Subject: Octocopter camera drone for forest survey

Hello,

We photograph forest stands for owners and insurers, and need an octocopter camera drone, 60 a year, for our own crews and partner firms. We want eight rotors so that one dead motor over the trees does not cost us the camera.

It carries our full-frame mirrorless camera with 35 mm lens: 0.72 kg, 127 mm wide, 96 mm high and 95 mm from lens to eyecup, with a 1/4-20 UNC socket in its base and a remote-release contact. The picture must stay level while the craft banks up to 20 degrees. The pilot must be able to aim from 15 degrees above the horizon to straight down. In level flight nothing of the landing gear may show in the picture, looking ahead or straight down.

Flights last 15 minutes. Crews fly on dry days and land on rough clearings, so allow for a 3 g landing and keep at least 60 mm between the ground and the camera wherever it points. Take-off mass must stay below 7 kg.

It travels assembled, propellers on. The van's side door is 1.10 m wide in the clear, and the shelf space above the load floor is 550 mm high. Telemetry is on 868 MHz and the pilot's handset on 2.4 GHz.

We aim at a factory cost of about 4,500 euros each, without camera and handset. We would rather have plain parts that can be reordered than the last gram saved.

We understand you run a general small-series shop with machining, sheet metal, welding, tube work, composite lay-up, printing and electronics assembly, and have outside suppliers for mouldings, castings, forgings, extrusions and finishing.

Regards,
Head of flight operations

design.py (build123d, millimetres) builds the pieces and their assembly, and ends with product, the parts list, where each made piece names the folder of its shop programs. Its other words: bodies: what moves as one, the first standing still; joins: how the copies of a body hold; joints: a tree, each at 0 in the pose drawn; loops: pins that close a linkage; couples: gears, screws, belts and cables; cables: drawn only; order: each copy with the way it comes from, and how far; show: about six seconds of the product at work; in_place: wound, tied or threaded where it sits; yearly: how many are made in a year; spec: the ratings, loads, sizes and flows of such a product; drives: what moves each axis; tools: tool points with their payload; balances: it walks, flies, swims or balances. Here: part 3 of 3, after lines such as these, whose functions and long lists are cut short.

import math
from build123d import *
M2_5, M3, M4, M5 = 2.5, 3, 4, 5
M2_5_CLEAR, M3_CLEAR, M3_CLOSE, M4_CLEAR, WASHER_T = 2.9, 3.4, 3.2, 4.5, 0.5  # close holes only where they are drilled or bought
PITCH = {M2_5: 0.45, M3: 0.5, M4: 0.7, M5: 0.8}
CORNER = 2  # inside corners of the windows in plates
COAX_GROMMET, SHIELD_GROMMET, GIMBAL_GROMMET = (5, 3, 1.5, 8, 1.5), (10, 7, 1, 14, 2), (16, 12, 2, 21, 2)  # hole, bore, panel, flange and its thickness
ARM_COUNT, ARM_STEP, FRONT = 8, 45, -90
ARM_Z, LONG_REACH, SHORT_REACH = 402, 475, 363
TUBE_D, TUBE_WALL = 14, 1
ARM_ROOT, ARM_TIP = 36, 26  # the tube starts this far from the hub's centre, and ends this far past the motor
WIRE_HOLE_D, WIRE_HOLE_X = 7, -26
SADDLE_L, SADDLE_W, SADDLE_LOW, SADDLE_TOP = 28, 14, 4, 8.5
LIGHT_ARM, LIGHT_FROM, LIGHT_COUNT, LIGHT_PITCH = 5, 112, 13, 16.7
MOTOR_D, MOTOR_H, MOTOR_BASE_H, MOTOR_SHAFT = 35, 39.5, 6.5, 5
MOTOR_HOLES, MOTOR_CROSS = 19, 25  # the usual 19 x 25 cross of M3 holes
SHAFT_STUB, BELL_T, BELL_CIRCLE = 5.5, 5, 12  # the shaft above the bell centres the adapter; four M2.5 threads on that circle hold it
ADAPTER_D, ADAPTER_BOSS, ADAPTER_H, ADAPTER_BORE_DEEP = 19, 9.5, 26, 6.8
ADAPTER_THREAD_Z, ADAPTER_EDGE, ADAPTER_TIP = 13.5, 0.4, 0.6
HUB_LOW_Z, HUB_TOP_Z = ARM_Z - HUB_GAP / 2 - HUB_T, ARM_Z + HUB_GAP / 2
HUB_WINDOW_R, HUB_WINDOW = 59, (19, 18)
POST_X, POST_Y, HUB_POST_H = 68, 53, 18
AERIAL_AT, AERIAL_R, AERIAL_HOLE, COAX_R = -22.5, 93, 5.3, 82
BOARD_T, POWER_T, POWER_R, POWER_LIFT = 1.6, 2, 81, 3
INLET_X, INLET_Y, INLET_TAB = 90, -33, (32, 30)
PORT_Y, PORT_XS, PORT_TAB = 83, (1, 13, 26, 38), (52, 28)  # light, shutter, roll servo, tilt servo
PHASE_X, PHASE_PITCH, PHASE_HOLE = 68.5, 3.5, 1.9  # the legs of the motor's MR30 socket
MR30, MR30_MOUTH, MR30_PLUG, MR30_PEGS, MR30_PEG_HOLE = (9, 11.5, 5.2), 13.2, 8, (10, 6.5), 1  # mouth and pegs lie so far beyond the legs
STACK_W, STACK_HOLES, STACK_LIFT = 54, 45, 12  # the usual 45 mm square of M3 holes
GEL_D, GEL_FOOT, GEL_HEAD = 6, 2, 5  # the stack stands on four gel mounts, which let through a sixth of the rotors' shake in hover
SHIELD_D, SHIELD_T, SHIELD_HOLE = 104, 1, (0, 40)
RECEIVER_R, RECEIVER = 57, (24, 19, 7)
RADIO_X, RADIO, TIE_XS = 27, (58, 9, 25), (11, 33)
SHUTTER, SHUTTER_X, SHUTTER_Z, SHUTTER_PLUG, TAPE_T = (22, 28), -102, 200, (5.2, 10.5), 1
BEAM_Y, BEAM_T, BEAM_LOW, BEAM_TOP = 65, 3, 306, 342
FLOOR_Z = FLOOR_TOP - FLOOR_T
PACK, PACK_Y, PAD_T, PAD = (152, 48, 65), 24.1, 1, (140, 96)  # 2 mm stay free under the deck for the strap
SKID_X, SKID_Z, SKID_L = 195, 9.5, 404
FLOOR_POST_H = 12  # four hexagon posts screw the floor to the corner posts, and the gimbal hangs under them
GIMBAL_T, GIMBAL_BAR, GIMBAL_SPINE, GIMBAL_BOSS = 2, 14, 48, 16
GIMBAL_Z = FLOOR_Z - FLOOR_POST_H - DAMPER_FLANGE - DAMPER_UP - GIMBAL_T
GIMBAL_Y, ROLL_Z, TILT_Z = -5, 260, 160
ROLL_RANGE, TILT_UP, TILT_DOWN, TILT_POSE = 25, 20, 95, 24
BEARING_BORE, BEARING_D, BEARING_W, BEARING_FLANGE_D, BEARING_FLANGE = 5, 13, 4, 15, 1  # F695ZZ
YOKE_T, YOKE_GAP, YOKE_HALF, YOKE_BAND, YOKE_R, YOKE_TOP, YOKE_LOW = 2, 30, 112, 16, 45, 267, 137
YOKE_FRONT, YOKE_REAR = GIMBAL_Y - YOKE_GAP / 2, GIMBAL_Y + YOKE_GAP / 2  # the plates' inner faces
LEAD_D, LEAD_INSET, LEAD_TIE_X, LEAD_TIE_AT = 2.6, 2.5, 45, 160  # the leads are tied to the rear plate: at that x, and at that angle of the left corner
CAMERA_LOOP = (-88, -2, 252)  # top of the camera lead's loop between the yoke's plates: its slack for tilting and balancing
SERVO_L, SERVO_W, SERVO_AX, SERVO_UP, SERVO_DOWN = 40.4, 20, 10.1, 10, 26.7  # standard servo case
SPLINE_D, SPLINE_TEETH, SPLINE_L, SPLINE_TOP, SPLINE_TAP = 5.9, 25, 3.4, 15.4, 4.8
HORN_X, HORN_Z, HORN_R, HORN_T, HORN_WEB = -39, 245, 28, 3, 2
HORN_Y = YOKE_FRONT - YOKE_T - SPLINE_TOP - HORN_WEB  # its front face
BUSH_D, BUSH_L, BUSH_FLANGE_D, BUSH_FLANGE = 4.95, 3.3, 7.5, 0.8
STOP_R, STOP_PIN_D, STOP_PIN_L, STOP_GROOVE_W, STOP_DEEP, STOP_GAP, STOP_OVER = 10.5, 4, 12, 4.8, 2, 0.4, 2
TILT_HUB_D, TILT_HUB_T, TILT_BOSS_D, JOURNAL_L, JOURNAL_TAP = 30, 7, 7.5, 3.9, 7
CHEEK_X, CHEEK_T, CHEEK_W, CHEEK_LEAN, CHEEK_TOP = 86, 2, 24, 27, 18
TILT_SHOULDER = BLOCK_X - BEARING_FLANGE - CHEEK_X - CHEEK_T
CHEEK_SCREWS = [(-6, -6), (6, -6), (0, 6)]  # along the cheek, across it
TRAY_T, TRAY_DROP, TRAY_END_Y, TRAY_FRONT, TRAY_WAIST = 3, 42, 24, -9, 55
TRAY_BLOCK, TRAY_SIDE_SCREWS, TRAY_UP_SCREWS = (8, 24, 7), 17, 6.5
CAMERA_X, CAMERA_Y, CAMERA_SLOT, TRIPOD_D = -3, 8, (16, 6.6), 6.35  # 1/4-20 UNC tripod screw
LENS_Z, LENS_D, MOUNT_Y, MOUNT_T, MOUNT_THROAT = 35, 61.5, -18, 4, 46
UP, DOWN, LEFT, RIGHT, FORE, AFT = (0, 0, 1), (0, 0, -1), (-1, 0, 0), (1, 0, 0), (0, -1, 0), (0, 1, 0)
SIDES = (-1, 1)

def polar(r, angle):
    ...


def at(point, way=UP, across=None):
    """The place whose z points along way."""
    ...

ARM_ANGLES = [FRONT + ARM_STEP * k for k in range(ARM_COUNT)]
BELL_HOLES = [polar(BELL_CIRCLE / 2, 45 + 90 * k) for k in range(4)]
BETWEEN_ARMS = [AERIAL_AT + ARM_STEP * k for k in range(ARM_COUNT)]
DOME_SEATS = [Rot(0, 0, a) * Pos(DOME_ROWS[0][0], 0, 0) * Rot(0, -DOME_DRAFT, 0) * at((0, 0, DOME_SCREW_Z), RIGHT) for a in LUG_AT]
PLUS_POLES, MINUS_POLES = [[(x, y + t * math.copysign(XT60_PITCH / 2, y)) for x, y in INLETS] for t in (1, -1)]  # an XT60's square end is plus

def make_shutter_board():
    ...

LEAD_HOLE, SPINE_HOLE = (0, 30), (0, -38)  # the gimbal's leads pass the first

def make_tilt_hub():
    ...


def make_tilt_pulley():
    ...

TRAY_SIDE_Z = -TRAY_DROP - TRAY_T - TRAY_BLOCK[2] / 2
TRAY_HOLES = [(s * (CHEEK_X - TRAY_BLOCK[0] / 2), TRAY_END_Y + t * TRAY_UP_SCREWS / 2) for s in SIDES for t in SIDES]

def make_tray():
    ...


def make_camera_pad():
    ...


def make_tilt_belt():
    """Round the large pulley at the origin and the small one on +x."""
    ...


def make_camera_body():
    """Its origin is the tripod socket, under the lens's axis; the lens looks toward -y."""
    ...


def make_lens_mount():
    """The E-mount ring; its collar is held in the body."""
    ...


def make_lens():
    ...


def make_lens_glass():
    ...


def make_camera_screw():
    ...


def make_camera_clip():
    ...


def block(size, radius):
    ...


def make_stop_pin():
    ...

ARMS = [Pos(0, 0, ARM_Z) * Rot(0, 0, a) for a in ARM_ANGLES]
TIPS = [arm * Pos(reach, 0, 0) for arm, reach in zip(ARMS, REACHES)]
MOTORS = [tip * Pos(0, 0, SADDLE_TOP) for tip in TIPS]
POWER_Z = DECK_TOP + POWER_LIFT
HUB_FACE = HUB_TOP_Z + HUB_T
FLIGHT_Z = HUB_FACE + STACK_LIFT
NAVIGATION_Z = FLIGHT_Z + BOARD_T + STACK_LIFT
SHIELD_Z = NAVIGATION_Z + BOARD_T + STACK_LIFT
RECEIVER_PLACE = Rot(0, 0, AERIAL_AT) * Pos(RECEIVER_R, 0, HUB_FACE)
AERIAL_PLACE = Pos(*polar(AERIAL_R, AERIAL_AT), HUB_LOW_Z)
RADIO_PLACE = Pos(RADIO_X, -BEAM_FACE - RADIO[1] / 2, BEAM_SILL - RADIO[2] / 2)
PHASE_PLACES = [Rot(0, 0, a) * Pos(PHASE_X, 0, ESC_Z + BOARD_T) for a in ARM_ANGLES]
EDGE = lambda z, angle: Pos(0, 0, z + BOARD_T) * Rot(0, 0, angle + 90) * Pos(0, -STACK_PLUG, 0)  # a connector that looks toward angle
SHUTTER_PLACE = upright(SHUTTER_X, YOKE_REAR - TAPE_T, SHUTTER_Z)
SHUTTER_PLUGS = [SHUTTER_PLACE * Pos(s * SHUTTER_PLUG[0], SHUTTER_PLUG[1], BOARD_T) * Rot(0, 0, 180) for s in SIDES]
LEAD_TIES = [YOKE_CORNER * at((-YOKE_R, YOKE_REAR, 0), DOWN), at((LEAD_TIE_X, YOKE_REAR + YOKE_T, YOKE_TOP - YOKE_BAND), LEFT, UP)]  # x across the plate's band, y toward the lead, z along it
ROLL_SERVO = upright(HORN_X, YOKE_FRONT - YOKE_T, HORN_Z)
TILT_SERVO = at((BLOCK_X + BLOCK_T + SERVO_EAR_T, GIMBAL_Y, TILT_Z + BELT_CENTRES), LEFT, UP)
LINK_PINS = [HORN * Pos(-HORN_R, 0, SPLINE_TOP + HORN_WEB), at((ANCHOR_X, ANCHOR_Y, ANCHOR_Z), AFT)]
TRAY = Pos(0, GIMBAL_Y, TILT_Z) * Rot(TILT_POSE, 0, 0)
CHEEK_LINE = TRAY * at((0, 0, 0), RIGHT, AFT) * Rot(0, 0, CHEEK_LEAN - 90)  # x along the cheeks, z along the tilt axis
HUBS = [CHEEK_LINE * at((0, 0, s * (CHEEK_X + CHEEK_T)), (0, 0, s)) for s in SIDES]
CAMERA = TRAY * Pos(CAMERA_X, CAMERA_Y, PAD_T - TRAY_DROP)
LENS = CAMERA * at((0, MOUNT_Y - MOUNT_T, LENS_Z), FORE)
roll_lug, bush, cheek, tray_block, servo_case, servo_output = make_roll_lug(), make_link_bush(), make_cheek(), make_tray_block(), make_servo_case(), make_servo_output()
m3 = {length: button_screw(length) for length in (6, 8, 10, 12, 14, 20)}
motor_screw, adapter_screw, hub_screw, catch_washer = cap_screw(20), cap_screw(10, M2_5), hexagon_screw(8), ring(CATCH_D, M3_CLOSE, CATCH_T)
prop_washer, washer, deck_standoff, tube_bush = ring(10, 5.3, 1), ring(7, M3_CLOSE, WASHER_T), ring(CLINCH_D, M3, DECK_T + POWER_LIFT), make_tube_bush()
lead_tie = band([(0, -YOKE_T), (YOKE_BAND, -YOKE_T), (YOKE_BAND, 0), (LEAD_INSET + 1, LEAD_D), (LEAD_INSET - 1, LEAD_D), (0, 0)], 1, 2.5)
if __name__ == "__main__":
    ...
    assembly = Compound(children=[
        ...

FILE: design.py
        at((CHEEK_X + CHEEK_T + TILT_HUB_T / 2, GIMBAL_Y, TILT_Z), RIGHT, UP) * make_tilt_belt(),  # Tilt belt-1
        SHUTTER_PLACE * Pos(0, 0, -TAPE_T) * block((*SHUTTER, TAPE_T), CORNER),  # Foam tape-1
        SHUTTER_PLACE * make_shutter_board(),  # Shutter board-1
        LEAD_TIES[0] * lead_tie,  # Shutter lead tie-1
        LEAD_TIES[1] * lead_tie,  # Servo lead tie-1

        HUBS[0] * make_tilt_hub(),  # Tilt hub-1
        HUBS[1] * make_tilt_pulley(),  # Tilt pulley-1
        HUBS[0] * Pos(STOP_R, 0, TILT_SHOULDER + BEARING_FLANGE + STOP_DEEP - STOP_GAP - STOP_PIN_L) * make_stop_pin(),  # Stop pin-1
        *[hub * Pos(0, 0, TILT_SHOULDER + BEARING_W) * washer for hub in HUBS],  # Journal washer
        *[hub * Pos(0, 0, TILT_SHOULDER + BEARING_W + WASHER_T) * m3[6] for hub in HUBS],  # Journal screw
        *[TRAY * at((x, 0, 0), RIGHT, AFT) * cheek for x in (-CHEEK_X - CHEEK_T, CHEEK_X)],  # Cheek
        *[CHEEK_LINE * at((u, v, s * CHEEK_X), (0, 0, -s)) * hub_screw for s in SIDES for u, v in CHEEK_SCREWS],  # Hub screw
        TRAY * Pos(0, 0, -TRAY_DROP - TRAY_T) * make_tray(),  # Tray-1
        *[TRAY * Pos(s * (CHEEK_X - TRAY_BLOCK[0] / 2), TRAY_END_Y, TRAY_SIDE_Z) * tray_block for s in SIDES],  # Tray block
        *[TRAY * at((x, y, TRAY_SIDE_Z - TRAY_BLOCK[2] / 2), DOWN) * m3[10] for x, y in TRAY_HOLES],  # Tray screw
        *[TRAY * at((s * (CHEEK_X + CHEEK_T), TRAY_END_Y + t * TRAY_SIDE_SCREWS / 2, TRAY_SIDE_Z), (s, 0, 0)) * m3[8] for s in SIDES for t in SIDES],  # Cheek screw
        CAMERA * Pos(0, 0, -PAD_T) * make_camera_pad(),  # Camera pad-1
        CAMERA * make_camera_body(),  # Camera body-1
        LENS * Pos(0, 0, -MOUNT_T) * make_lens_mount(),  # Lens mount-1
        LENS * make_lens(),  # Lens-1
        LENS * make_lens_glass(),  # Lens glass-1
        CAMERA * at((0, 0, -PAD_T - TRAY_T), DOWN) * make_camera_screw(),  # Camera screw-1
        CAMERA * Pos(0, 0, -PAD_T) * make_camera_clip(),  # Camera clip-1
    ])

# ---------------------------------------------------------------- product
def each(name, *numbers):
    """Copies by number: each("Pin", 4) is Pin-1 to Pin-4, and each("Pin", 3, 4) is Pin-3 to Pin-4."""
    return [f"{name}-{n}" for n in range(numbers[0] if len(numbers) > 1 else 1, numbers[-1] + 1)]


def made(name, material, finish, **more):
    return {name: {"folder": name.lower().replace(" ", "_"), "material": material, "finish": finish, **more}}


def unit(name, material, finish, grams, **more):
    return {"bought": name, "material": material, "finish": finish, "grams": grams, **more}


def stainless(standard):
    return {"bought": standard, "material": "stainless steel 304", "finish": "stainless steel"}


def thread(start, end, d=M3, male=False, pitch=None):
    return {"male": male, "d": d, "pitch": pitch or PITCH[d], "from": list(start), "to": list(end)}


def standoff_unit(length, material, finish, grams):
    return unit(f"male-female hexagon standoff M3 x {length} + 6, {material}", material, finish, grams, threads=[thread((0, 0, 0), (0, 0, -6), male=True), thread((0, 0, length), (0, 0, length - 6))])


def grommet_unit(sizes, grams):
    hole, bore, panel = sizes[:3]
    return unit(f"rubber grommet for a {hole} mm hole, {hole} x {bore}, {panel} mm panel", "rubber", "black rubber", grams)


def put(copies, way=UP, travel=40, **more):
    return {"put": [copies] if isinstance(copies, str) else copies, "from": list(way), "travel": travel, **more}


def spot(place, *point):
    return list((place * Pos(*point)).position)


def way_of(place, *way):
    return list(((place * Pos(*way)).position - place.position).normalized())


def stop_at(body, point, way, place=Location()):
    """A point on a cable's way, with its direction."""
    return [body, spot(place, *point), way_of(place, *way)]


def cable(d, finish, *through):
    return {"d": d, "finish": finish, "through": list(through)}


ALLOY, FREE_ALLOY, PLATE, TUBE, BRIGHT = "aluminium 7075-T6", "aluminium 6061-T6", "#2b2c30 anodised", "#55575d anodised", "aluminium"
MOTOR = "brushless outrunner motor 2820, 400 KV, 350 W, 22.2 V, shaft 5"
SERVO = "hobby servo standard 60 g, digital, 270 deg, 2 N m"
CAMERA_UNIT = "full-frame mirrorless camera with 35 mm lens"
BEARING = "flanged ball bearing F695ZZ, 5 x 13 x 4"
TUBES = [f"{'Short' if k % 2 else 'Long'} arm-{k // 2 + 1}" for k in range(ARM_COUNT)]
PROPELLERS = [f"Propeller {'clockwise' if k % 2 else 'anticlockwise'}-{k // 2 + 1}" for k in range(ARM_COUNT)]
ROTORS = [f"rotor {k + 1}" for k in range(ARM_COUNT)]
FEET = each("Foot left", 2) + each("Foot right", 2)
LEAD_TIE_NAMES = ["Shutter lead tie-1", "Servo lead tie-1"]
PORT_NAMES = ["Light connector-1", "Shutter connector-1", *each("Servo connector", 2)]
SHUTTER_PLUG_NAMES = ["Signal connector-5", "Camera connector-1"]
CAMERA_PARTS = ["Camera body-1", "Lens mount-1", "Lens-1", "Lens glass-1"]
bearing = lambda n: [f"Bearing outer ring-{n}", f"Bearing inner ring-{n}"]
spin = lambda turns: {name: 360 * turns * (-1 if k % 2 else 1) for k, name in enumerate(ROTORS)}

def motor_wire(k, i):
    """Phase i (-1, 0, 1) of arm k: out of the motor's base, round the tube, in through the grommet, along the tube, down through the hub and out to its plug. The last loop is the slack for pulling that."""
    tip, arm, low, plug = TIPS[k], ARMS[k], HUB_LOW_Z - ARM_Z - 4.5, MR30_MOUTH + MR30_PLUG
    dx, dy = polar(1.3, 90 + 120 * i)
    side = -1 if ARM_ANGLES[k] % 180 == 135 else 1  # away from the hub post
    return cable(2, "black rubber",
                 stop_at("frame", (-8 + 1.5 * i, 8 + 1.5 * i, SADDLE_TOP + 2.6), (-1, 1, 0), tip),
                 stop_at("frame", (-20 + 1.5 * i, 15 + 1.5 * i, 4), (-0.5, 0.15, -1), tip),
                 stop_at("frame", (-23 + 2.1 * i, 15, -7.5), (-0.2, -0.1, -1), tip),
                 stop_at("frame", (WIRE_HOLE_X + 1 + 2.1 * i, 7.5, -14), (-0.1, -1, 0), tip),
                 stop_at("frame", (WIRE_HOLE_X - dx, dy, -7), UP, tip),
                 stop_at("frame", (WIRE_HOLE_X - 10, 2.1 * i, 2), LEFT, tip),
                 stop_at("frame", (ARM_ROOT, 2.1 * i, 0), LEFT, arm),
                 stop_at("frame", (ARM_ROOT - 8.5, 2.1 * i, low / 2), DOWN, arm),
                 stop_at("frame", (ARM_ROOT, 2.1 * i, low), RIGHT, arm),
                 stop_at("frame", (54, 2.1 * i, low), RIGHT, arm),
                 stop_at("frame", (74, 18 * side + 2.1 * i, low), RIGHT, arm),
                 stop_at("frame", (PHASE_X + plug + 4, 18 * side + 2.1 * i, low), RIGHT, arm),
                 stop_at("frame", (plug + 13 + 2.1 * i * side, 9 * side, MR30[2] / 2 + 1), (0, -side, 0), PHASE_PLACES[k]),
                 stop_at("frame", (plug + 3, -PHASE_PITCH * i, MR30[2] / 2), LEFT, PHASE_PLACES[k]),
                 stop_at("frame", (plug, -PHASE_PITCH * i, MR30[2] / 2), LEFT, PHASE_PLACES[k]))


def battery_lead(n, t):
    """From the open end of a pack's bay across to inlet n on that side; t is 1 for plus and -1 for minus. Its loop is the slack that lets the plug be pulled."""
    (x, y), s, plug = (PLUS_POLES if t > 0 else MINUS_POLES)[n], (1, -1)[n], POWER_Z - 24
    return cable(4, "red rubber" if t > 0 else "black rubber",
                 stop_at("frame", (s * PACK[0] / 2, s * (7 - 2.2 * t), plug), (s, 0, 0)), stop_at("frame", (s * (INLET_X + 14), s * (2 - 2.2 * t), plug - 1), (s, -0.6 * s, -0.2)),
                 stop_at("frame", (s * (INLET_X + 24), y + s * 14, plug - 9), (0, -s, -0.7)), stop_at("frame", (s * (INLET_X + 14), y + s, plug - 19), (-s, -0.2 * s, 0)),
                 stop_at("frame", (x, y, plug - 5), UP), stop_at("frame", (x, y, plug), UP))


def ribbon_wire(i):
    """One of the eight wires of the flat lead from the flight controller to the telemetry radio."""
    side, gap = 1.3 * (i - 3.5), Rot(0, 0, BETWEEN_ARMS[6])
    return cable(1.3, "#d02a90 plastic" if i == 7 else "white plastic",
                 stop_at("frame", (side, -4.1, 2.1), FORE, EDGE(FLIGHT_Z, -90)),
                 stop_at("frame", (HUB_WINDOW_R - 8, side, FLIGHT_Z), (1, 0, -0.7), gap),
                 stop_at("frame", (HUB_WINDOW_R, side, HUB_TOP_Z - 2), DOWN, gap),
                 stop_at("frame", (HUB_WINDOW_R + 1, side, HUB_LOW_Z + 1), (0.1, 0, -1), gap),
                 stop_at("frame", (HUB_WINDOW_R + 9, side, HUB_LOW_Z - 5), RIGHT, gap),
                 stop_at("frame", (HUB_WINDOW_R + 22, side, HUB_LOW_Z - 6), (1, 0, -0.2), gap),
                 stop_at("frame", (HUB_WINDOW_R + 30, side, POWER_Z - 2), (0, 0.3, -1), gap),
                 stop_at("frame", (-23 + 0.8 * side, -78, 329 + 0.6 * side), (0.6, 0.15, -0.8)),
                 stop_at("frame", (-RADIO[0] / 2 - 5, 0, 3 + side), RIGHT, RADIO_PLACE))


def harness_wire(i):
    """One of the fourteen wires from the power board to the flight controller; its bow is the slack for plugging it in."""
    x, low, high = 1.25 * (i - 6.5), POWER_Z + POWER_T + 6.2, FLIGHT_Z - 6.2
    return cable(1, "grey plastic", stop_at("frame", (x, 0, low), UP), stop_at("frame", (x, 10, (low + high) / 2), UP), stop_at("frame", (x, 0, high), UP))


def light_wire(s):
    y = PORT_Y + 0.7 * s
    return cable(1.2, "red plastic" if s > 0 else "black plastic", stop_at("frame", (PORT_XS[0], y, POWER_Z - 9), DOWN), stop_at("frame", (PORT_XS[0] - 10, y, POWER_Z - 18), LEFT),
                 stop_at("frame", (-62, y - 8, POWER_Z), (-1, -0.2, 0.8)), stop_at("frame", (LIGHT_FROM, -1.5 * s, -TUBE_D / 2 - 0.6), RIGHT, ARMS[LIGHT_ARM]))


def gimbal_lead(port, x):
    """From a port under the power board, down behind the rear beam, in under the floor and down beside the roll axis."""
    level = (FLOOR_Z + GIMBAL_Z + GIMBAL_T) / 2
    return [stop_at("frame", (PORT_XS[port], PORT_Y, POWER_Z - (14 if port > 1 else 9)), DOWN), stop_at("frame", (2 * x + 10, PORT_Y, level + 12), DOWN), stop_at("frame", (x + 5, PORT_Y - 14, level), (-0.2, -1, 0)),
            stop_at("frame", (x, LEAD_HOLE[1] + 10, level), FORE), stop_at("frame", (x, LEAD_HOLE[1], GIMBAL_Z - 1), DOWN), stop_at("frame", (x, LEAD_HOLE[1] + 3, ROLL_Z), DOWN)]


def arm_steps(k):
    n, out = k + 1, way_of(ARMS[k], *RIGHT)
    return {"group": f"arm {n}", "steps": [
        put(TUBES[k]), *([put("Front marker-1", out, 200)] if k == 0 else []), *([put("Light strip-1", DOWN)] if k == LIGHT_ARM else []),
        put(f"Arm sleeve-{n}", out, 50), put(f"Grommet-{n}", DOWN, 15), put(f"Tube bush-{n}", way_of(ARMS[k], *LEFT), 15), put(f"Motor saddle-{n}"),
        put([f"Motor {part}-{n}" for part in ("base", "stator", "bell", "magnets", "collar")] + each("Motor bearing", 2 * n - 1, 2 * n)),
        put(each("Motor screw", 2 * n - 1, 2 * n), DOWN), put(f"Prop adapter-{n}"), put(each("Adapter screw", 4 * n - 3, 4 * n))]}


TRAY_UP, TRAY_DOWN = way_of(TRAY, *UP), way_of(TRAY, *DOWN)
mouth = lambda place, sign=1, x=0: stop_at("frame", (x, -4.1, 2.1), (0, -sign, 0), place)
tied = lambda k, way: stop_at("yoke", (LEAD_INSET, LEAD_D / 2, 0), way, LEAD_TIES[k])
servo_inlet = lambda place: stop_at("yoke", (SERVO_AX, 0, 4 - SERVO_DOWN), LEFT, place)

product = {
    "name": "Octocopter camera drone",
    "yearly": 60,
    "pieces": {
        **made("Long arm", ALLOY, TUBE), **made("Short arm", ALLOY, TUBE), **made("Skid", ALLOY, TUBE),
        **made("Arm sleeve", FREE_ALLOY, "#3c3d42 anodised"), **made("Motor saddle", FREE_ALLOY, "black anodised"),
        **made("Prop adapter", ALLOY, "black anodised", threads=[thread((0, 0, ADAPTER_H), (0, 0, ADAPTER_THREAD_Z), M5, True)]),
        **made("Lower hub plate", ALLOY, PLATE), **made("Upper hub plate", ALLOY, PLATE),
        **made("Clamp half", "PA6-GF30", "black plastic"), **made("Root clamp half", "PA6-GF30", "black plastic"),
        **made("Dome", "PC", "clear"), **made("Dome lug", "PA12", "black plastic"), **made("Shield", ALLOY, "#1c2c4c anodised"),
        **made("Power board", "FR4", "black plastic"), **made("Motor controller", "FR4", "black plastic"), **made("Flight controller", "FR4", "#1c2c4c plastic"),
        **made("Navigation board", "FR4", "#1c2c4c plastic"), **made("Shutter board", "FR4", "black plastic"),
        **made("Cross beam", ALLOY, "#3c3d42 anodised"), **made("Deck", FREE_ALLOY, PLATE), **made("Bay floor", ALLOY, PLATE),
        **made("Corner post right", FREE_ALLOY, "black anodised"), **made("Corner post left", FREE_ALLOY, "black anodised"),
        **made("Battery pad", "rubber", "black rubber"), **made("Pack stop", "PA12", "black plastic"),
        **made("Leg", ALLOY, TUBE), **made("Leg shoe", "PA12", "dark grey plastic"),
        **made("Foot right", "PA12", "grey plastic"), **made("Foot left", "PA12", "grey plastic"), **made("Skid cap", "acetal (POM)", "dark grey plastic"),
        **made("Gimbal plate", ALLOY, PLATE), **made("Roll lug", FREE_ALLOY, "black anodised"), **made("Link anchor", ALLOY, PLATE),
        **made("Roll shaft", "stainless steel 303", "stainless steel"), **made("Roll link", ALLOY, BRIGHT), **made("Link bush", "brass C360", "brass"),
        **made("Front yoke plate", ALLOY, PLATE), **made("Rear yoke plate", ALLOY, PLATE),
        **made("Bearing block", FREE_ALLOY, "black anodised"), **made("Drive block", FREE_ALLOY, "black anodised"),
        **made("Tilt hub", ALLOY, BRIGHT), **made("Tilt pulley", ALLOY, BRIGHT),
        **made("Cheek", ALLOY, PLATE), **made("Tray", ALLOY, PLATE), **made("Tray block", FREE_ALLOY, "black anodised"), **made("Camera pad", "cork", "cork"),

        "Motor base": unit(MOTOR, "aluminium", "#303136 anodised", 14, threads=[thread((x, y, 0), (x, y, MOTOR_BASE_H)) for s in SIDES for x, y in ((s * MOTOR_HOLES / 2, 0), (0, s * MOTOR_CROSS / 2))]),
        "Motor stator": unit(MOTOR, "copper on silicon steel", "copper", 52),
        "Motor bearing": unit(MOTOR, "bearing steel", "steel", 1.8),
        "Motor bell": unit(MOTOR, "aluminium and steel", "#303136 anodised", 33, threads=[thread((x, y, MOTOR_H), (x, y, MOTOR_H - BELL_T), M2_5) for x, y in BELL_HOLES]),
        "Motor magnets": unit(MOTOR, "neodymium", "nickel", 20),
        "Motor collar": unit(MOTOR, "steel", "steel", 1.3),
        "Propeller anticlockwise": unit("carbon propeller 12 x 4.5 inch, bore 5, anticlockwise", "carbon fibre", "#3c3d42 plastic", 13),
        "Propeller clockwise": unit("carbon propeller 12 x 4.5 inch, bore 5, clockwise", "carbon fibre", "#3c3d42 plastic", 13),
        "Tube bush": unit("ribbed cable bush for tube dia. 14 x 1, bore 9", "polyethylene", "black plastic", 0.3),
        "Grommet": unit("rubber grommet for a 7 mm hole, 1 mm wall", "rubber", "black rubber", 0.1),
        "Plate grommet": grommet_unit(COAX_GROMMET, 0.2), "Shield grommet": grommet_unit(SHIELD_GROMMET, 0.6), "Gimbal grommet": grommet_unit(GIMBAL_GROMMET, 1.3),
        "Front marker": unit("heat-shrink sleeve 16 mm, pink", "polyolefin", "#ff2fa8 plastic", 2, flexible=True),
        "Light strip": unit("self-adhesive LED strip 5 V 1.5 W, blue, 60 a metre", "polyimide", "#4a55e0 plastic", 2),
        "Battery": unit("lithium polymer pack 6S 22.2 V 7000 mAh 25C, with protection board, thermistor and balance lead", "lithium polymer", "#1b1e28 plastic", 1000),  # the balance lead is not drawn
        "Battery strap": unit("hook-and-loop battery strap 20 x 500", "fabric", "black fabric", 6, flexible=True),
        "Battery socket": unit("XT60 board socket, 60 A", "PA66 and brass", "black plastic", 3.5),
        "Battery plug": unit("XT60 cable plug, 60 A", "PA66 and brass", "red plastic", 4),
        "Blocking transistor": unit("MOSFET 60 V, 1 milliohm, surface mount 5 x 6", "epoxy and copper", "black plastic", 0.1),
        "Motor socket": unit("MR30PW board socket, 3 poles, side entry, 30 A", "PA66 and brass", "black plastic", 1.6),
        "Motor plug": unit("MR30 cable plug, 3 poles, 30 A", "PA66 and brass", "black plastic", 1.5),
        "Light connector": unit("JST XH connector, 2 pins, socket with plug, 3 A", "PA66", "white plastic", 0.4),
        "Shutter connector": unit("JST XH connector, 4 pins, socket with plug, 3 A", "PA66", "white plastic", 0.7),
        "Servo connector": unit("Molex SL shrouded connector, 3 pins, socket with servo plug, 3 A", "PA66", "black plastic", 0.9),
        "Harness connector": unit("JST GH connector, 14 pins, top entry, socket with plug", "PA66", "white plastic", 0.6),
        "Ribbon connector": unit("JST GH connector, 8 pins, side entry, socket with plug", "PA66", "white plastic", 0.4),
        "Signal connector": unit("JST GH connector, 4 pins, side entry, socket with plug", "PA66", "white plastic", 0.3),
        "Camera connector": unit("JST GH connector, 3 pins, side entry, socket with plug", "PA66", "white plastic", 0.25),  # too narrow for the 5 V lead's plug beside it
        "Solder pin": unit("board-to-board solder pin 2 mm with collar, 35 A", "brass", "brass", 0.3),
        "Telemetry radio": unit("telemetry radio 868 MHz, 5 V 0.5 W, in shrink sleeve", "circuit board", "#b9dccb plastic", 18),
        "Control receiver": unit("radio control receiver 2.4 GHz, 5 V 0.3 W", "ABS", "black plastic", 6),
        "Satellite receiver": unit("satellite receiver module with patch aerial, 5 V 0.3 W", "ceramic and circuit board", "white plastic", 20),
        "Stub aerial": unit("stub aerial 2.4 GHz, bulkhead M5", "TPE and brass", "black plastic", 3, threads=[thread((0, 0, 0), (0, 0, -5), M5, True)]),
        "Barometer foam": unit("self-adhesive open-cell foam cap 9 x 9 x 5", "foam", "black foam", 0.05),
        "Foam tape": unit("double-sided foam tape, 1 mm", "foam", "black foam", 0.1),
        **{name: unit("cable tie 2.5 x 100, nylon, 80 N", "pa66", f"{colour} plastic", 0.3, flexible=True)  # the ratchet heads are not drawn
           for name, colour in (("Cable tie", "black"), ("Servo lead tie", "black"), ("Shutter lead tie", "white"))},
        "Damper": unit("silicone isolation grommet 10 x 13, for a 7.5 mm hole, 2 mm panel", "silicone", "black rubber", 0.8),
        "Damper sleeve": unit("flanged spacer sleeve 4.5 x 13 for M3, flange 9 x 1, steel", "steel", "zinc steel", 1.2),
        "Damper washer": unit("large or penny washer ISO7093 M3, 9 x 0.8, zinc steel", "steel", "zinc steel", 0.35),
        "Stack damper": unit("gel vibration mount 6 x 12 M3, 0.7 N/mm, hexagon ends, stud and tapped hole", "steel ends bonded to silicone", "black rubber", 1.7,
                             threads=[thread((0, 0, 0), (0, 0, -6), male=True), thread((0, 0, STACK_LIFT), (0, 0, STACK_LIFT - GEL_HEAD))]),
        "Servo case": unit(SERVO, "pa6, glass-filled", "#26272b plastic", 58.8),
        "Servo output": unit(SERVO, "brass", "brass", 1.2, threads=[thread((0, 0, SPLINE_TOP), (0, 0, SPLINE_TOP - SPLINE_TAP))]),
        "Servo horn": unit("aluminium servo arm, 25-tooth spline, 28 mm, tapped M3", "aluminium", BRIGHT, 2.5, threads=[thread((-HORN_R, 0, HORN_WEB), (-HORN_R, 0, HORN_WEB - HORN_T))]),
        "Servo pulley": unit("timing pulley HTD 3M, 16 teeth, 6 mm belt, 25-tooth servo spline", "aluminium", BRIGHT, 3.2),
        "Tilt belt": unit("timing belt HTD 186-3M, 6 wide, endless, 62 teeth", "polyurethane rubber", "light grey rubber", 2.5),
        "Bearing outer ring": unit(BEARING, "stainless bearing steel", "steel", 2), "Bearing inner ring": unit(BEARING, "stainless bearing steel", "steel", 0.8),
        "Roll shim": unit("shim ring 5 x 8 x 1", "stainless steel", "steel", 0.2),
        "Yoke spacer": unit("aluminium round spacer M3 x 30, threaded, outside 6", "aluminium", "black anodised", 1.8, threads=[thread((0, 0, 0), (0, 0, YOKE_GAP))]),
        "Hub post": standoff_unit(HUB_POST_H, "aluminium", "black anodised", 1.3), "High standoff": standoff_unit(STACK_LIFT, "aluminium", BRIGHT, 0.8),
        "Floor post": standoff_unit(FLOOR_POST_H, "stainless steel", "stainless steel", 2.4),
        "Camera body": unit(CAMERA_UNIT, "magnesium alloy", "#232428 paint", 590, threads=[thread((0, 0, 0), (0, 0, 6), TRIPOD_D, pitch=1.27)]),
        "Lens mount": unit(CAMERA_UNIT, "aluminium", "#c8663c anodised", 10),
        "Lens": unit(CAMERA_UNIT, "aluminium", "#303136 anodised", 118), "Lens glass": unit(CAMERA_UNIT, "glass", "clear", 2),
        "Camera screw": unit("knurled captive camera screw 1/4-20 UNC, neck 5", "brass", "brass", 16, threads=[thread((0, 0, -TRAY_T - PAD_T), (0, 0, -TRAY_T - PAD_T - 4.5), TRIPOD_D, True, 1.27)]),

        # Through bolts have lock nuts. The other metric screws and the aerial's nut go in with medium thread locker
        **{name: stainless("ISO7380 M3x6") for name in ("Power board screw", "Post screw", "Shield screw", "Spline screw", "Journal screw")},
        **{name: stainless("ISO7380 M3x8") for name in ("Lug screw", "Anchor screw", "Yoke screw", "Link screw", "Cheek screw")},
        **{name: stainless("ISO7380 M3x10") for name in ("Servo screw", "Tray screw")},
        **{name: stainless("ISO7380 M3x14") for name in ("Leg screw", "Front lug screw")},
        **{name: stainless("ISO4762 M3x25") for name in ("Clamp screw", "Pinch screw")},
        **{name: {"bought": "ISO10511 M3"} for name in ("Clamp nut", "Leg nut", "Pinch nut", "Servo nut", "Stack nut")},
        **{name: {"bought": "ISO7089 M3"} for name in ("Journal washer", "Shoe washer", "Servo washer", "Foot washer")},
        "Foot screw": stainless("ISO7380 M3x12"), "Damper screw": stainless("ISO7380 M3x20"), "Shoe screw": stainless("ISO7380 M3x20"), "Beam screw": stainless("ISO7380 M4x8"),
        "Motor screw": stainless("ISO4762 M3x20"), "Adapter screw": stainless("ISO4762 M2.5x10"),
        "Hub screw": stainless("ISO4017 M3x8"),  # a thin spanner reaches these heads beside the camera, so it is balanced in place
        "Dome screw": {"bought": "TAPPING 2.2x6.5"}, "Camera clip": {"bought": "DIN6799 5"}, "Deck standoff": {"bought": "STANDOFF M3x5"},
        "Stop pin": unit("hardened dowel pin 4 m6 x 12, steel, ISO 8734", "hardened steel", "steel", 1.2),
        "Aerial nut": {"bought": "ISO4035 M5"}, "Prop nut": {"bought": "ISO7040 M5"}, "Prop washer": {"bought": "ISO7089 M5"},
    },
    "bodies": {
        "frame": ["Bay floor-1"],
        **{name: [f"{part}-{k + 1}" for part in ("Motor bell", "Motor magnets", "Motor collar", "Prop adapter", "Prop washer", "Prop nut")] + each("Adapter screw", 4 * k + 1, 4 * k + 4) + [PROPELLERS[k]]
           for k, name in enumerate(ROTORS)},
        "yoke": ["Front yoke plate-1", "Rear yoke plate-1", "Roll shaft-1", "Bearing block-1", "Drive block-1", "Tilt belt-1", "Foam tape-1", "Shutter board-1", *SHUTTER_PLUG_NAMES,
                 *each("Roll shim", 2), *each("Bearing inner ring", 2), *each("Bearing outer ring", 3, 4), *each("Yoke spacer", 6), *each("Yoke screw", 22),
                 *each("Servo case", 2), *each("Servo screw", 8), *each("Servo washer", 8), *each("Servo nut", 4), *LEAD_TIE_NAMES],
        "horn": ["Servo output-1", "Servo horn-1", "Spline screw-1", "Link bush-1", "Link screw-1"],
        "link": ["Roll link-1"],
        "servo pulley": ["Servo output-2", "Servo pulley-1", "Spline screw-2"],
        "tray": ["Tray-1", "Tilt hub-1", "Tilt pulley-1", "Stop pin-1", "Camera pad-1", "Camera screw-1", "Camera clip-1", *CAMERA_PARTS, *each("Bearing inner ring", 3, 4), *each("Journal washer", 2), *each("Journal screw", 2),
                 *each("Cheek", 2), *each("Hub screw", 6), *each("Tray block", 2), *each("Tray screw", 4), *each("Cheek screw", 4)],
    },
    "joins": [
        *[[f"{part}-{k + 1}", tube, how] for k, tube in enumerate(TUBES) for part, how in (("Arm sleeve", "glue"), ("Tube bush", "press"), ("Grommet", "snap"))],
        ["Plate grommet-1", "Lower hub plate-1", "snap"], ["Shield grommet-1", "Shield-1", "snap"], *[[name, "Gimbal plate-1", "snap"] for name in ("Gimbal grommet-1", *each("Damper", 4))],
        ["Front marker-1", TUBES[0], "crimp"],  # it is shrunk on with hot air
        ["Light strip-1", TUBES[LIGHT_ARM], "glue"], *[[name, "Deck-1", "press"] for name in each("Deck standoff", 4)],
        *[[foot_name, f"Skid-{k // 2 + 1}", "clamp"] for k, foot_name in enumerate(FEET)],
        *[[f"Skid cap-{k + 1}", f"Skid-{k % 2 + 1}", "press"] for k in range(4)],
        *[[pin, board, "solder"] for k, pin in enumerate(each("Solder pin", 24)) for board in ("Power board-1", f"Motor controller-{k % ARM_COUNT + 1}")],
        *[[part, "Power board-1", "solder"] for part in (*each("Battery socket", 2), *each("Blocking transistor", 4), *PORT_NAMES, "Harness connector-1")],
        *[[f"Motor socket-{k + 1}", f"Motor controller-{k + 1}", "solder"] for k in range(ARM_COUNT)],
        *[[part, "Flight controller-1", "solder"] for part in ("Harness connector-2", "Ribbon connector-1", *each("Signal connector", 2))],
        *[[part, "Navigation board-1", "solder"] for part in each("Signal connector", 3, 4)],
        *[[part, "Shutter board-1", "solder"] for part in SHUTTER_PLUG_NAMES],
        *[[f"{kind} plug-{k + 1}", f"{kind} socket-{k + 1}", "press"] for kind, count in (("Battery", 2), ("Motor", ARM_COUNT)) for k in range(count)],  # sprung contacts hold them, and they pull off by hand
        ["Barometer foam-1", "Flight controller-1", "glue"], ["Satellite receiver-1", "Shield-1", "glue"], ["Control receiver-1", "Upper hub plate-1", "glue"],
        ["Battery pad-1", "Bay floor-1", "glue"], *[[f"Battery strap-{n}", part, "tie"] for n in (1, 2) for part in ("Bay floor-1", f"Battery-{n}")],
        *[[tie_name, part, "tie"] for tie_name in each("Cable tie", 2) for part in ("Telemetry radio-1", "Cross beam-1")],
        *[[tie_name, "Rear yoke plate-1", "tie"] for tie_name in LEAD_TIE_NAMES],
        *[[f"Bearing outer ring-{n + 1}", seat, "press"] for n, seat in enumerate(("Roll lug-1", "Roll lug-2", "Bearing block-1", "Drive block-1"))],
        ["Stop pin-1", "Tilt hub-1", "press"], ["Camera clip-1", "Camera screw-1", "snap"], ["Camera pad-1", "Tray-1", "glue"], ["Foam tape-1", "Rear yoke plate-1", "glue"], ["Shutter board-1", "Foam tape-1", "glue"],
    ],
    "joints": [
        *[{"name": name, "type": "hinge", "on": "frame", "moves": name, "at": list(MOTORS[k].position), "axis": UP} for k, name in enumerate(ROTORS)],
        {"name": "roll", "type": "hinge", "on": "frame", "moves": "yoke", "at": [0, GIMBAL_Y, ROLL_Z], "axis": AFT, "range": [-ROLL_RANGE, ROLL_RANGE]},
        {"name": "roll servo", "type": "hinge", "on": "yoke", "moves": "horn", "at": [HORN_X, HORN_Y, HORN_Z], "axis": AFT},
        {"name": "link pin", "type": "hinge", "on": "horn", "moves": "link", "at": spot(LINK_PINS[0], 0, 0, BUSH_L / 2), "axis": AFT},
        {"name": "tilt", "type": "hinge", "on": "yoke", "moves": "tray", "at": [0, GIMBAL_Y, TILT_Z], "axis": RIGHT, "range": [-TILT_UP - TILT_POSE, TILT_DOWN - TILT_POSE]},
        {"name": "tilt servo", "type": "hinge", "on": "yoke", "moves": "servo pulley", "at": spot(TILT_SERVO, 0, 0, SPLINE_TOP), "axis": RIGHT},
    ],
    "loops": [{"between": ["link", "frame"], "at": spot(LINK_PINS[1], 0, 0, BUSH_L / 2), "axis": AFT}],
    "couples": [{"follows": "tilt servo", "drive": "tilt", "between": ["Servo pulley-1", "Tilt pulley-1"], "belt": "Tilt belt-1"}],
    "drives": [
        *[{"joint": name, "by": [f"Motor stator-{k + 1}", f"Motor bell-{k + 1}"], "rated": 0.2, "peak": 0.35, "speed": 47500} for k, name in enumerate(ROTORS)],
        {"joint": "roll", "by": ["Servo case-1", "Servo output-1"], "rated": 1.4, "peak": 4, "speed": 150},
        {"joint": "tilt", "by": ["Servo case-2", "Servo output-2"], "rated": 1, "peak": 2, "speed": 150},
    ],
    "tools": [{"on": "Tray-1", "at": [0, GIMBAL_Y, TILT_Z], "payload_kg": 0.72}],
    "balances": True,
    # Rails
    #   22.2 V: two 6S packs, charged as a pair, in parallel, each through its XT60 plug (the isolator) and two blocking transistors with their driver into the power board with its surge diode; 38 A in hover, 120 A at most
    #   Fuses: 25 A on each motor controller; 2 A on the power board for each of the four converters
    #   5 V flight, 1.5 A: a converter of its own; harness to the flight controller, and on to navigation board and receivers; the radio behind a resettable fuse
    #   5 V accessories, 1.5 A: a second converter; light strip and shutter board, each behind a resettable fuse; through a diode it also backs up the flight rail
    #   6.8 V, 3 A each: one converter on the power board for each servo
    #   12 V gate drive and 5 V logic: regulators on each motor controller; 3.3 V: regulators on the flight controller and the navigation board
    # Loads and inputs
    #   Motors 1 to 8: motor controllers 1 to 8 (30 A), three wires each through the arm to an MR30 plug at the rim of the ring; position is read from the windings
    #   Each controller has a shunt and a thermistor, holds its motor to 15 A, lets it coast as it slows, stops it at a stall, and reports current and heat on its signal wire
    #   Roll and tilt servos, with their own potentiometers: ports 3 and 4 of the power board (minus, plus, pulse); their pulses come down the harness
    #   Camera: focus and shutter optocouplers on the shutter board, port 2 (four pins); its lead to the camera has three pins. Light strip: port 1 (two pins)
    #   Gyroscopes, accelerometers, barometer, battery gauge and piezo buzzer: on the flight controller. Compass: on the navigation board, I2C lead
    #   Satellite receiver: serial lead to the navigation board. Telemetry radio: ribbon. Control receiver: serial lead; the pilot's disarm stops all motors
    "cables": [
        *[motor_wire(k, i) for k in range(ARM_COUNT) for i in (-1, 0, 1)],
        *[battery_lead(n, t) for n in (0, 1) for t in SIDES],
        *[ribbon_wire(i) for i in range(8)],
        *[harness_wire(i) for i in range(14)],
        *[cable(1, colour, mouth(EDGE(FLIGHT_Z, 180), 1, x), stop_at("frame", (x, -11, 8.9), UP, EDGE(FLIGHT_Z, 180)), mouth(EDGE(NAVIGATION_Z, 180), -1, x))
          for x, colour in zip((-1.9, -0.6, 0.6, 1.9), ("red plastic", "black plastic", "white plastic", "yellow plastic"))],
        cable(2, "grey plastic", mouth(EDGE(NAVIGATION_Z, 90)), stop_at("frame", (0, SHIELD_HOLE[1], SHIELD_Z + 1), UP), stop_at("frame", (0, SHIELD_HOLE[1] - 8, SHIELD_Z + 8), FORE), stop_at("frame", (0, 18, SHIELD_Z + 4), FORE)),
        cable(2, "grey plastic", stop_at("frame", (-6, 0, RECEIVER[2]), UP, RECEIVER_PLACE), stop_at("frame", (41, -9, FLIGHT_Z + 6), (-0.6, 0.8, 0)), mouth(EDGE(FLIGHT_Z, 0), -1)),
        cable(1.2, "black plastic", stop_at("frame", (RECEIVER[0] / 2, 0, 3.5), RIGHT, RECEIVER_PLACE), stop_at("frame", (COAX_R - RECEIVER_R - 4, 0, 2), (1, 0, -0.6), RECEIVER_PLACE),
              stop_at("frame", (COAX_R - RECEIVER_R, 0, -7), DOWN, RECEIVER_PLACE), stop_at("frame", (COAX_R - RECEIVER_R, 0, HUB_LOW_Z - HUB_FACE - 5), DOWN, RECEIVER_PLACE),
              stop_at("frame", ((COAX_R + AERIAL_R) / 2 - RECEIVER_R, 0, HUB_LOW_Z - HUB_FACE - 10.5), RIGHT, RECEIVER_PLACE), stop_at("frame", (0, 0, -5), UP, AERIAL_PLACE)),
        cable(1.8, "white plastic", stop_at("frame", (RADIO[0] / 2, 0, -8), (1, 0, -0.7), RADIO_PLACE), stop_at("frame", (110, -68, 264), (1, 0.1, -0.6)), stop_at("frame", (133, -BEAM_Y - 1, 253), (1, 0, -0.4))),  # the radio's wire aerial
        *[light_wire(s) for s in SIDES],
        cable(LEAD_D, "black plastic", *gimbal_lead(1, -4), stop_at("yoke", (-12, 18, 247), (-0.7, -0.7, 0)), stop_at("yoke", (-32, 7.4, 248), LEFT), stop_at("yoke", (-88, 7.4, 251), LEFT),
              tied(0, UP), stop_at("yoke", (0, -4.1, 2.1), AFT, SHUTTER_PLUGS[0])),
        cable(LEAD_D, "#c8662c plastic", *gimbal_lead(2, 0), stop_at("yoke", (-3, 16, 243.5), (-0.3, -1, 0)), servo_inlet(ROLL_SERVO)),
        cable(LEAD_D, "#c8662c plastic", *gimbal_lead(3, 4)[:-1], stop_at("frame", (4, LEAD_HOLE[1] + 4, ROLL_Z + 8), DOWN), stop_at("yoke", (18, 28, 256), (1, -0.7, -0.1)), tied(1, DOWN),
              stop_at("yoke", (64, 14, 251.5), (1, 0, -0.3)), stop_at("yoke", (78, 11, 245.5), (1, -0.8, -0.2)), stop_at("yoke", (96, -2, 247), (1, -0.4, 0.1)), stop_at("yoke", (112, GIMBAL_Y, 245), (1, 0, -0.3)), servo_inlet(TILT_SERVO)),
        cable(1.2, "black plastic", stop_at("yoke", (0, -4.1, 2.1), FORE, SHUTTER_PLUGS[1]), stop_at("yoke", CAMERA_LOOP, (0.3, -1, 0)), stop_at("yoke", (-83, -5, 227), (0.25, -0.1, -1)),
              stop_at("tray", (-73, -2, 68), (0.2, -0.5, -1), CAMERA)),  # the camera's remote plug is not drawn
        cable(1, "white plastic", stop_at("yoke", (-1, -1, 0), (-1, 0, 0.6), LEAD_TIES[0]), stop_at("yoke", (-136, YOKE_REAR, 219), (-1, 0, -0.7))),
    ],
    "order": [
        put("Bay floor-1"), put("Battery pad-1"), put(each("Corner post right", 2) + each("Corner post left", 2), travel=50), put(each("Floor post", 4), DOWN), put(each("Pack stop", 2)),
        put("Cross beam-1", FORE), put("Cross beam-2", AFT), put(each("Beam screw", 4), FORE), put(each("Beam screw", 5, 8), AFT),
        {"group": "deck", "steps": [put("Deck-1"), put(each("Deck standoff", 4), DOWN)]}, put("@deck"), put(each("Hub post", 4)),
        put(each("Leg", 4), AFT, 20), put(each("Leg screw", 4), FORE, 20), put(each("Leg nut", 4), AFT, 15),
        put(each("Leg shoe", 2), LEFT), put(each("Leg shoe", 3, 4), RIGHT),
        put(each("Shoe washer", 4), FORE, 15), put(each("Shoe screw", 4), FORE, 25), put(each("Shoe washer", 5, 8), AFT, 15), put(each("Leg nut", 5, 8), AFT, 15),
        put(FEET, FORE, 20), put(each("Foot washer", 4), FORE, 15), put(each("Foot screw", 4), FORE, 20), put(each("Skid", 2), FORE, SKID_L),
        put(each("Pinch screw", 2), LEFT), put(each("Pinch screw", 3, 4), RIGHT), put(each("Pinch nut", 2), RIGHT), put(each("Pinch nut", 3, 4), LEFT),
        put(each("Skid cap", 2), FORE), put(each("Skid cap", 3, 4), AFT),
        *[{"group": f"controller {k + 1}", "steps": [put(f"Motor controller-{k + 1}"), put(f"Motor socket-{k + 1}")]} for k in range(ARM_COUNT)],
        {"group": "power", "steps": [
            put("Power board-1"), put(["Harness connector-1", *each("Blocking transistor", 4)]), put(each("Battery socket", 2) + PORT_NAMES, DOWN), put(each("Solder pin", 24)), *[put(f"@controller {k + 1}") for k in range(ARM_COUNT)]]},
        put("@power", travel=60), put(each("Power board screw", 4)),
        *[arm_steps(k) for k in range(ARM_COUNT)],
        {"group": "hub top", "steps": [put("Upper hub plate-1"), put(each("Stack damper", 4)), put(each("Stack nut", 4), DOWN), put("Control receiver-1")]},
        {"group": "hub bottom", "steps": [put("Lower hub plate-1"), put("Plate grommet-1"), put("Stub aerial-1"), put("Aerial nut-1", DOWN)]},
        {"group": "hub", "steps": [  # built upside down on a table that carries the arms' tips: the screws pilot the clamp halves, and their pegs the arms
            put("@hub top"), put(each("Clamp screw", 32)), put(each("Root clamp half", 9, 16) + each("Clamp half", 9, 16), DOWN), put(each("Dome lug", 4), DOWN),
            *[put(f"@arm {k + 1}", DOWN) for k in range(ARM_COUNT)], put(each("Root clamp half", 8) + each("Clamp half", 8), DOWN), put("@hub bottom", DOWN, 60), put(each("Clamp nut", 32), DOWN)]},
        put("@hub", travel=60), put(each("Post screw", 4)), *[put(f"Motor plug-{k + 1}", way_of(arm, *RIGHT), 20) for k, arm in enumerate(ARMS)],
        {"group": "flight", "steps": [put("Flight controller-1"), put([*each("Signal connector", 2), "Ribbon connector-1", "Barometer foam-1"]), put("Harness connector-2", DOWN)]},
        {"group": "navigation", "steps": [put("Navigation board-1"), put(each("Signal connector", 3, 4))]},
        put("@flight"), put(each("High standoff", 4)), put("@navigation"), put(each("High standoff", 5, 8)), put("Shield-1"), put("Shield grommet-1"), put(each("Shield screw", 4)), put("Satellite receiver-1"),
        {"group": "bearing block", "steps": [put("Bearing block-1"), put(bearing(3), RIGHT)]},
        {"group": "drive block", "steps": [
            put("Drive block-1"), put(bearing(4), LEFT), put(["Servo case-2", "Servo output-2"], RIGHT), put(each("Servo washer", 5, 8), RIGHT), put(each("Servo screw", 5, 8), RIGHT),
            put("Servo pulley-1", LEFT), put("Spline screw-2", LEFT), {"put": ["Tilt belt-1"], "in_place": "wound"}]},  # the endless belt is hung slack over the small pulley's flange
        {"group": "roll servo", "steps": [
            put("Front yoke plate-1"), put(["Servo case-1", "Servo output-1"], FORE), put(each("Servo washer", 4), FORE), put(each("Servo screw", 4), FORE), put(each("Servo nut", 4), AFT),
            put("Servo horn-1", FORE), put("Spline screw-1", FORE)]},
        {"group": "shutter", "steps": [put("Shutter board-1"), put(SHUTTER_PLUG_NAMES, FORE), put("Foam tape-1", AFT)]},
        {"group": "front lug", "steps": [put("Roll lug-1"), put(bearing(1), FORE)]},
        {"group": "rear lug", "steps": [put("Roll lug-2"), put(bearing(2), AFT)]},
        {"group": "gimbal plate", "steps": [put("Gimbal plate-1"), put("Gimbal grommet-1"), put(each("Damper", 4)), put(each("Damper sleeve", 4)), put("Link anchor-1"), put(each("Anchor screw", 2), DOWN)]},
        {"group": "gimbal", "steps": [
            put("Tray-1"), put("Camera screw-1", TRAY_DOWN), put("Camera clip-1", LEFT, 15), put("Camera pad-1", TRAY_UP), put(each("Tray block", 2), TRAY_DOWN), put(each("Tray screw", 4), TRAY_DOWN),
            put("Cheek-1", LEFT), put("Cheek-2", RIGHT), put(each("Cheek screw", 2), LEFT), put(each("Cheek screw", 3, 4), RIGHT),
            put("Tilt hub-1", LEFT), put("Stop pin-1", LEFT), put("Tilt pulley-1", RIGHT), put(each("Hub screw", 3), RIGHT), put(each("Hub screw", 4, 6), LEFT),
            put("@bearing block", LEFT), put("Journal washer-1", LEFT), put("Journal screw-1", LEFT),
            put("@drive block", RIGHT), put("Journal washer-2", RIGHT), put("Journal screw-2", RIGHT),
            put("Rear yoke plate-1", AFT), put("@shutter", FORE), put(["Roll shaft-1", *each("Yoke spacer", 6)], FORE), put(each("Yoke screw", 12, 22), AFT),
            put("Roll shim-2", FORE), put("@rear lug", FORE), put("@front lug", FORE), put("Roll shim-1", FORE), put("@roll servo", FORE), put(each("Yoke screw", 11), FORE),
            put("Roll link-1", FORE), put("Link bush-1", FORE), put("Link screw-1", FORE),
            put("@gimbal plate"), put(each("Front lug screw", 2) + each("Lug screw", 2)), put("Link bush-2", AFT, 15), put("Link screw-2", AFT, 15)]},
        put("@gimbal", DOWN, 40), put(each("Damper washer", 4), DOWN, 15), put(each("Damper screw", 4), DOWN, 25),
        {"put": CAMERA_PARTS, "path": [[6 * v for v in TRAY_UP], [0, -120, 0]]},
        put("Telemetry radio-1", FORE), {"put": each("Cable tie", 2) + LEAD_TIE_NAMES, "in_place": "tied"},
        put("Battery-1", LEFT, 170), put("Battery-2", RIGHT, 170), {"put": each("Battery strap", 2), "in_place": "tied"},
        put("Dome-1", travel=100), *[put(f"Dome screw-{k + 1}", way_of(seat, *UP), 15) for k, seat in enumerate(DOME_SEATS)],
        put(PROPELLERS), put(each("Prop washer", ARM_COUNT)), put(each("Prop nut", ARM_COUNT)),
        *[{"put": [f"Battery plug-{k + 1}"], "path": [[0, 0, -10], [-60 * s, 0, 0]]} for k, s in enumerate(SIDES)],
    ],
    "show": [
        {"move": spin(3), "light": True, "seconds": 1, "steady": True},
        {"move": {**spin(9), "tilt": -TILT_UP - TILT_POSE}, "seconds": 1, "steady": True},
        {"move": {**spin(18), "tilt": 90 - TILT_POSE}, "seconds": 1.5, "steady": True},
        {"move": {**spin(24), "roll": 20}, "seconds": 1, "steady": True},
        {"move": {**spin(30), "roll": -20}, "seconds": 1, "steady": True},
        {"move": {**spin(36), "roll": 0, "tilt": 0}, "seconds": 1, "steady": True},
    ],
    "spec": {
        "grams": 5800,
        "size": [None, None, 491],
        "volts": 22.2,
        "watts": 840,  # in hover, with a reserve for wind
        "run_hours": 0.25,
        "loads": [{"on": f"Prop adapter-{k + 1}", "newtons": 18, "way": UP} for k in (0, 1)] + [{"on": "Deck-1", "newtons": 126, "way": DOWN}],  # full thrust of a rotor; a landing at 3 g, less the weight
    },
}
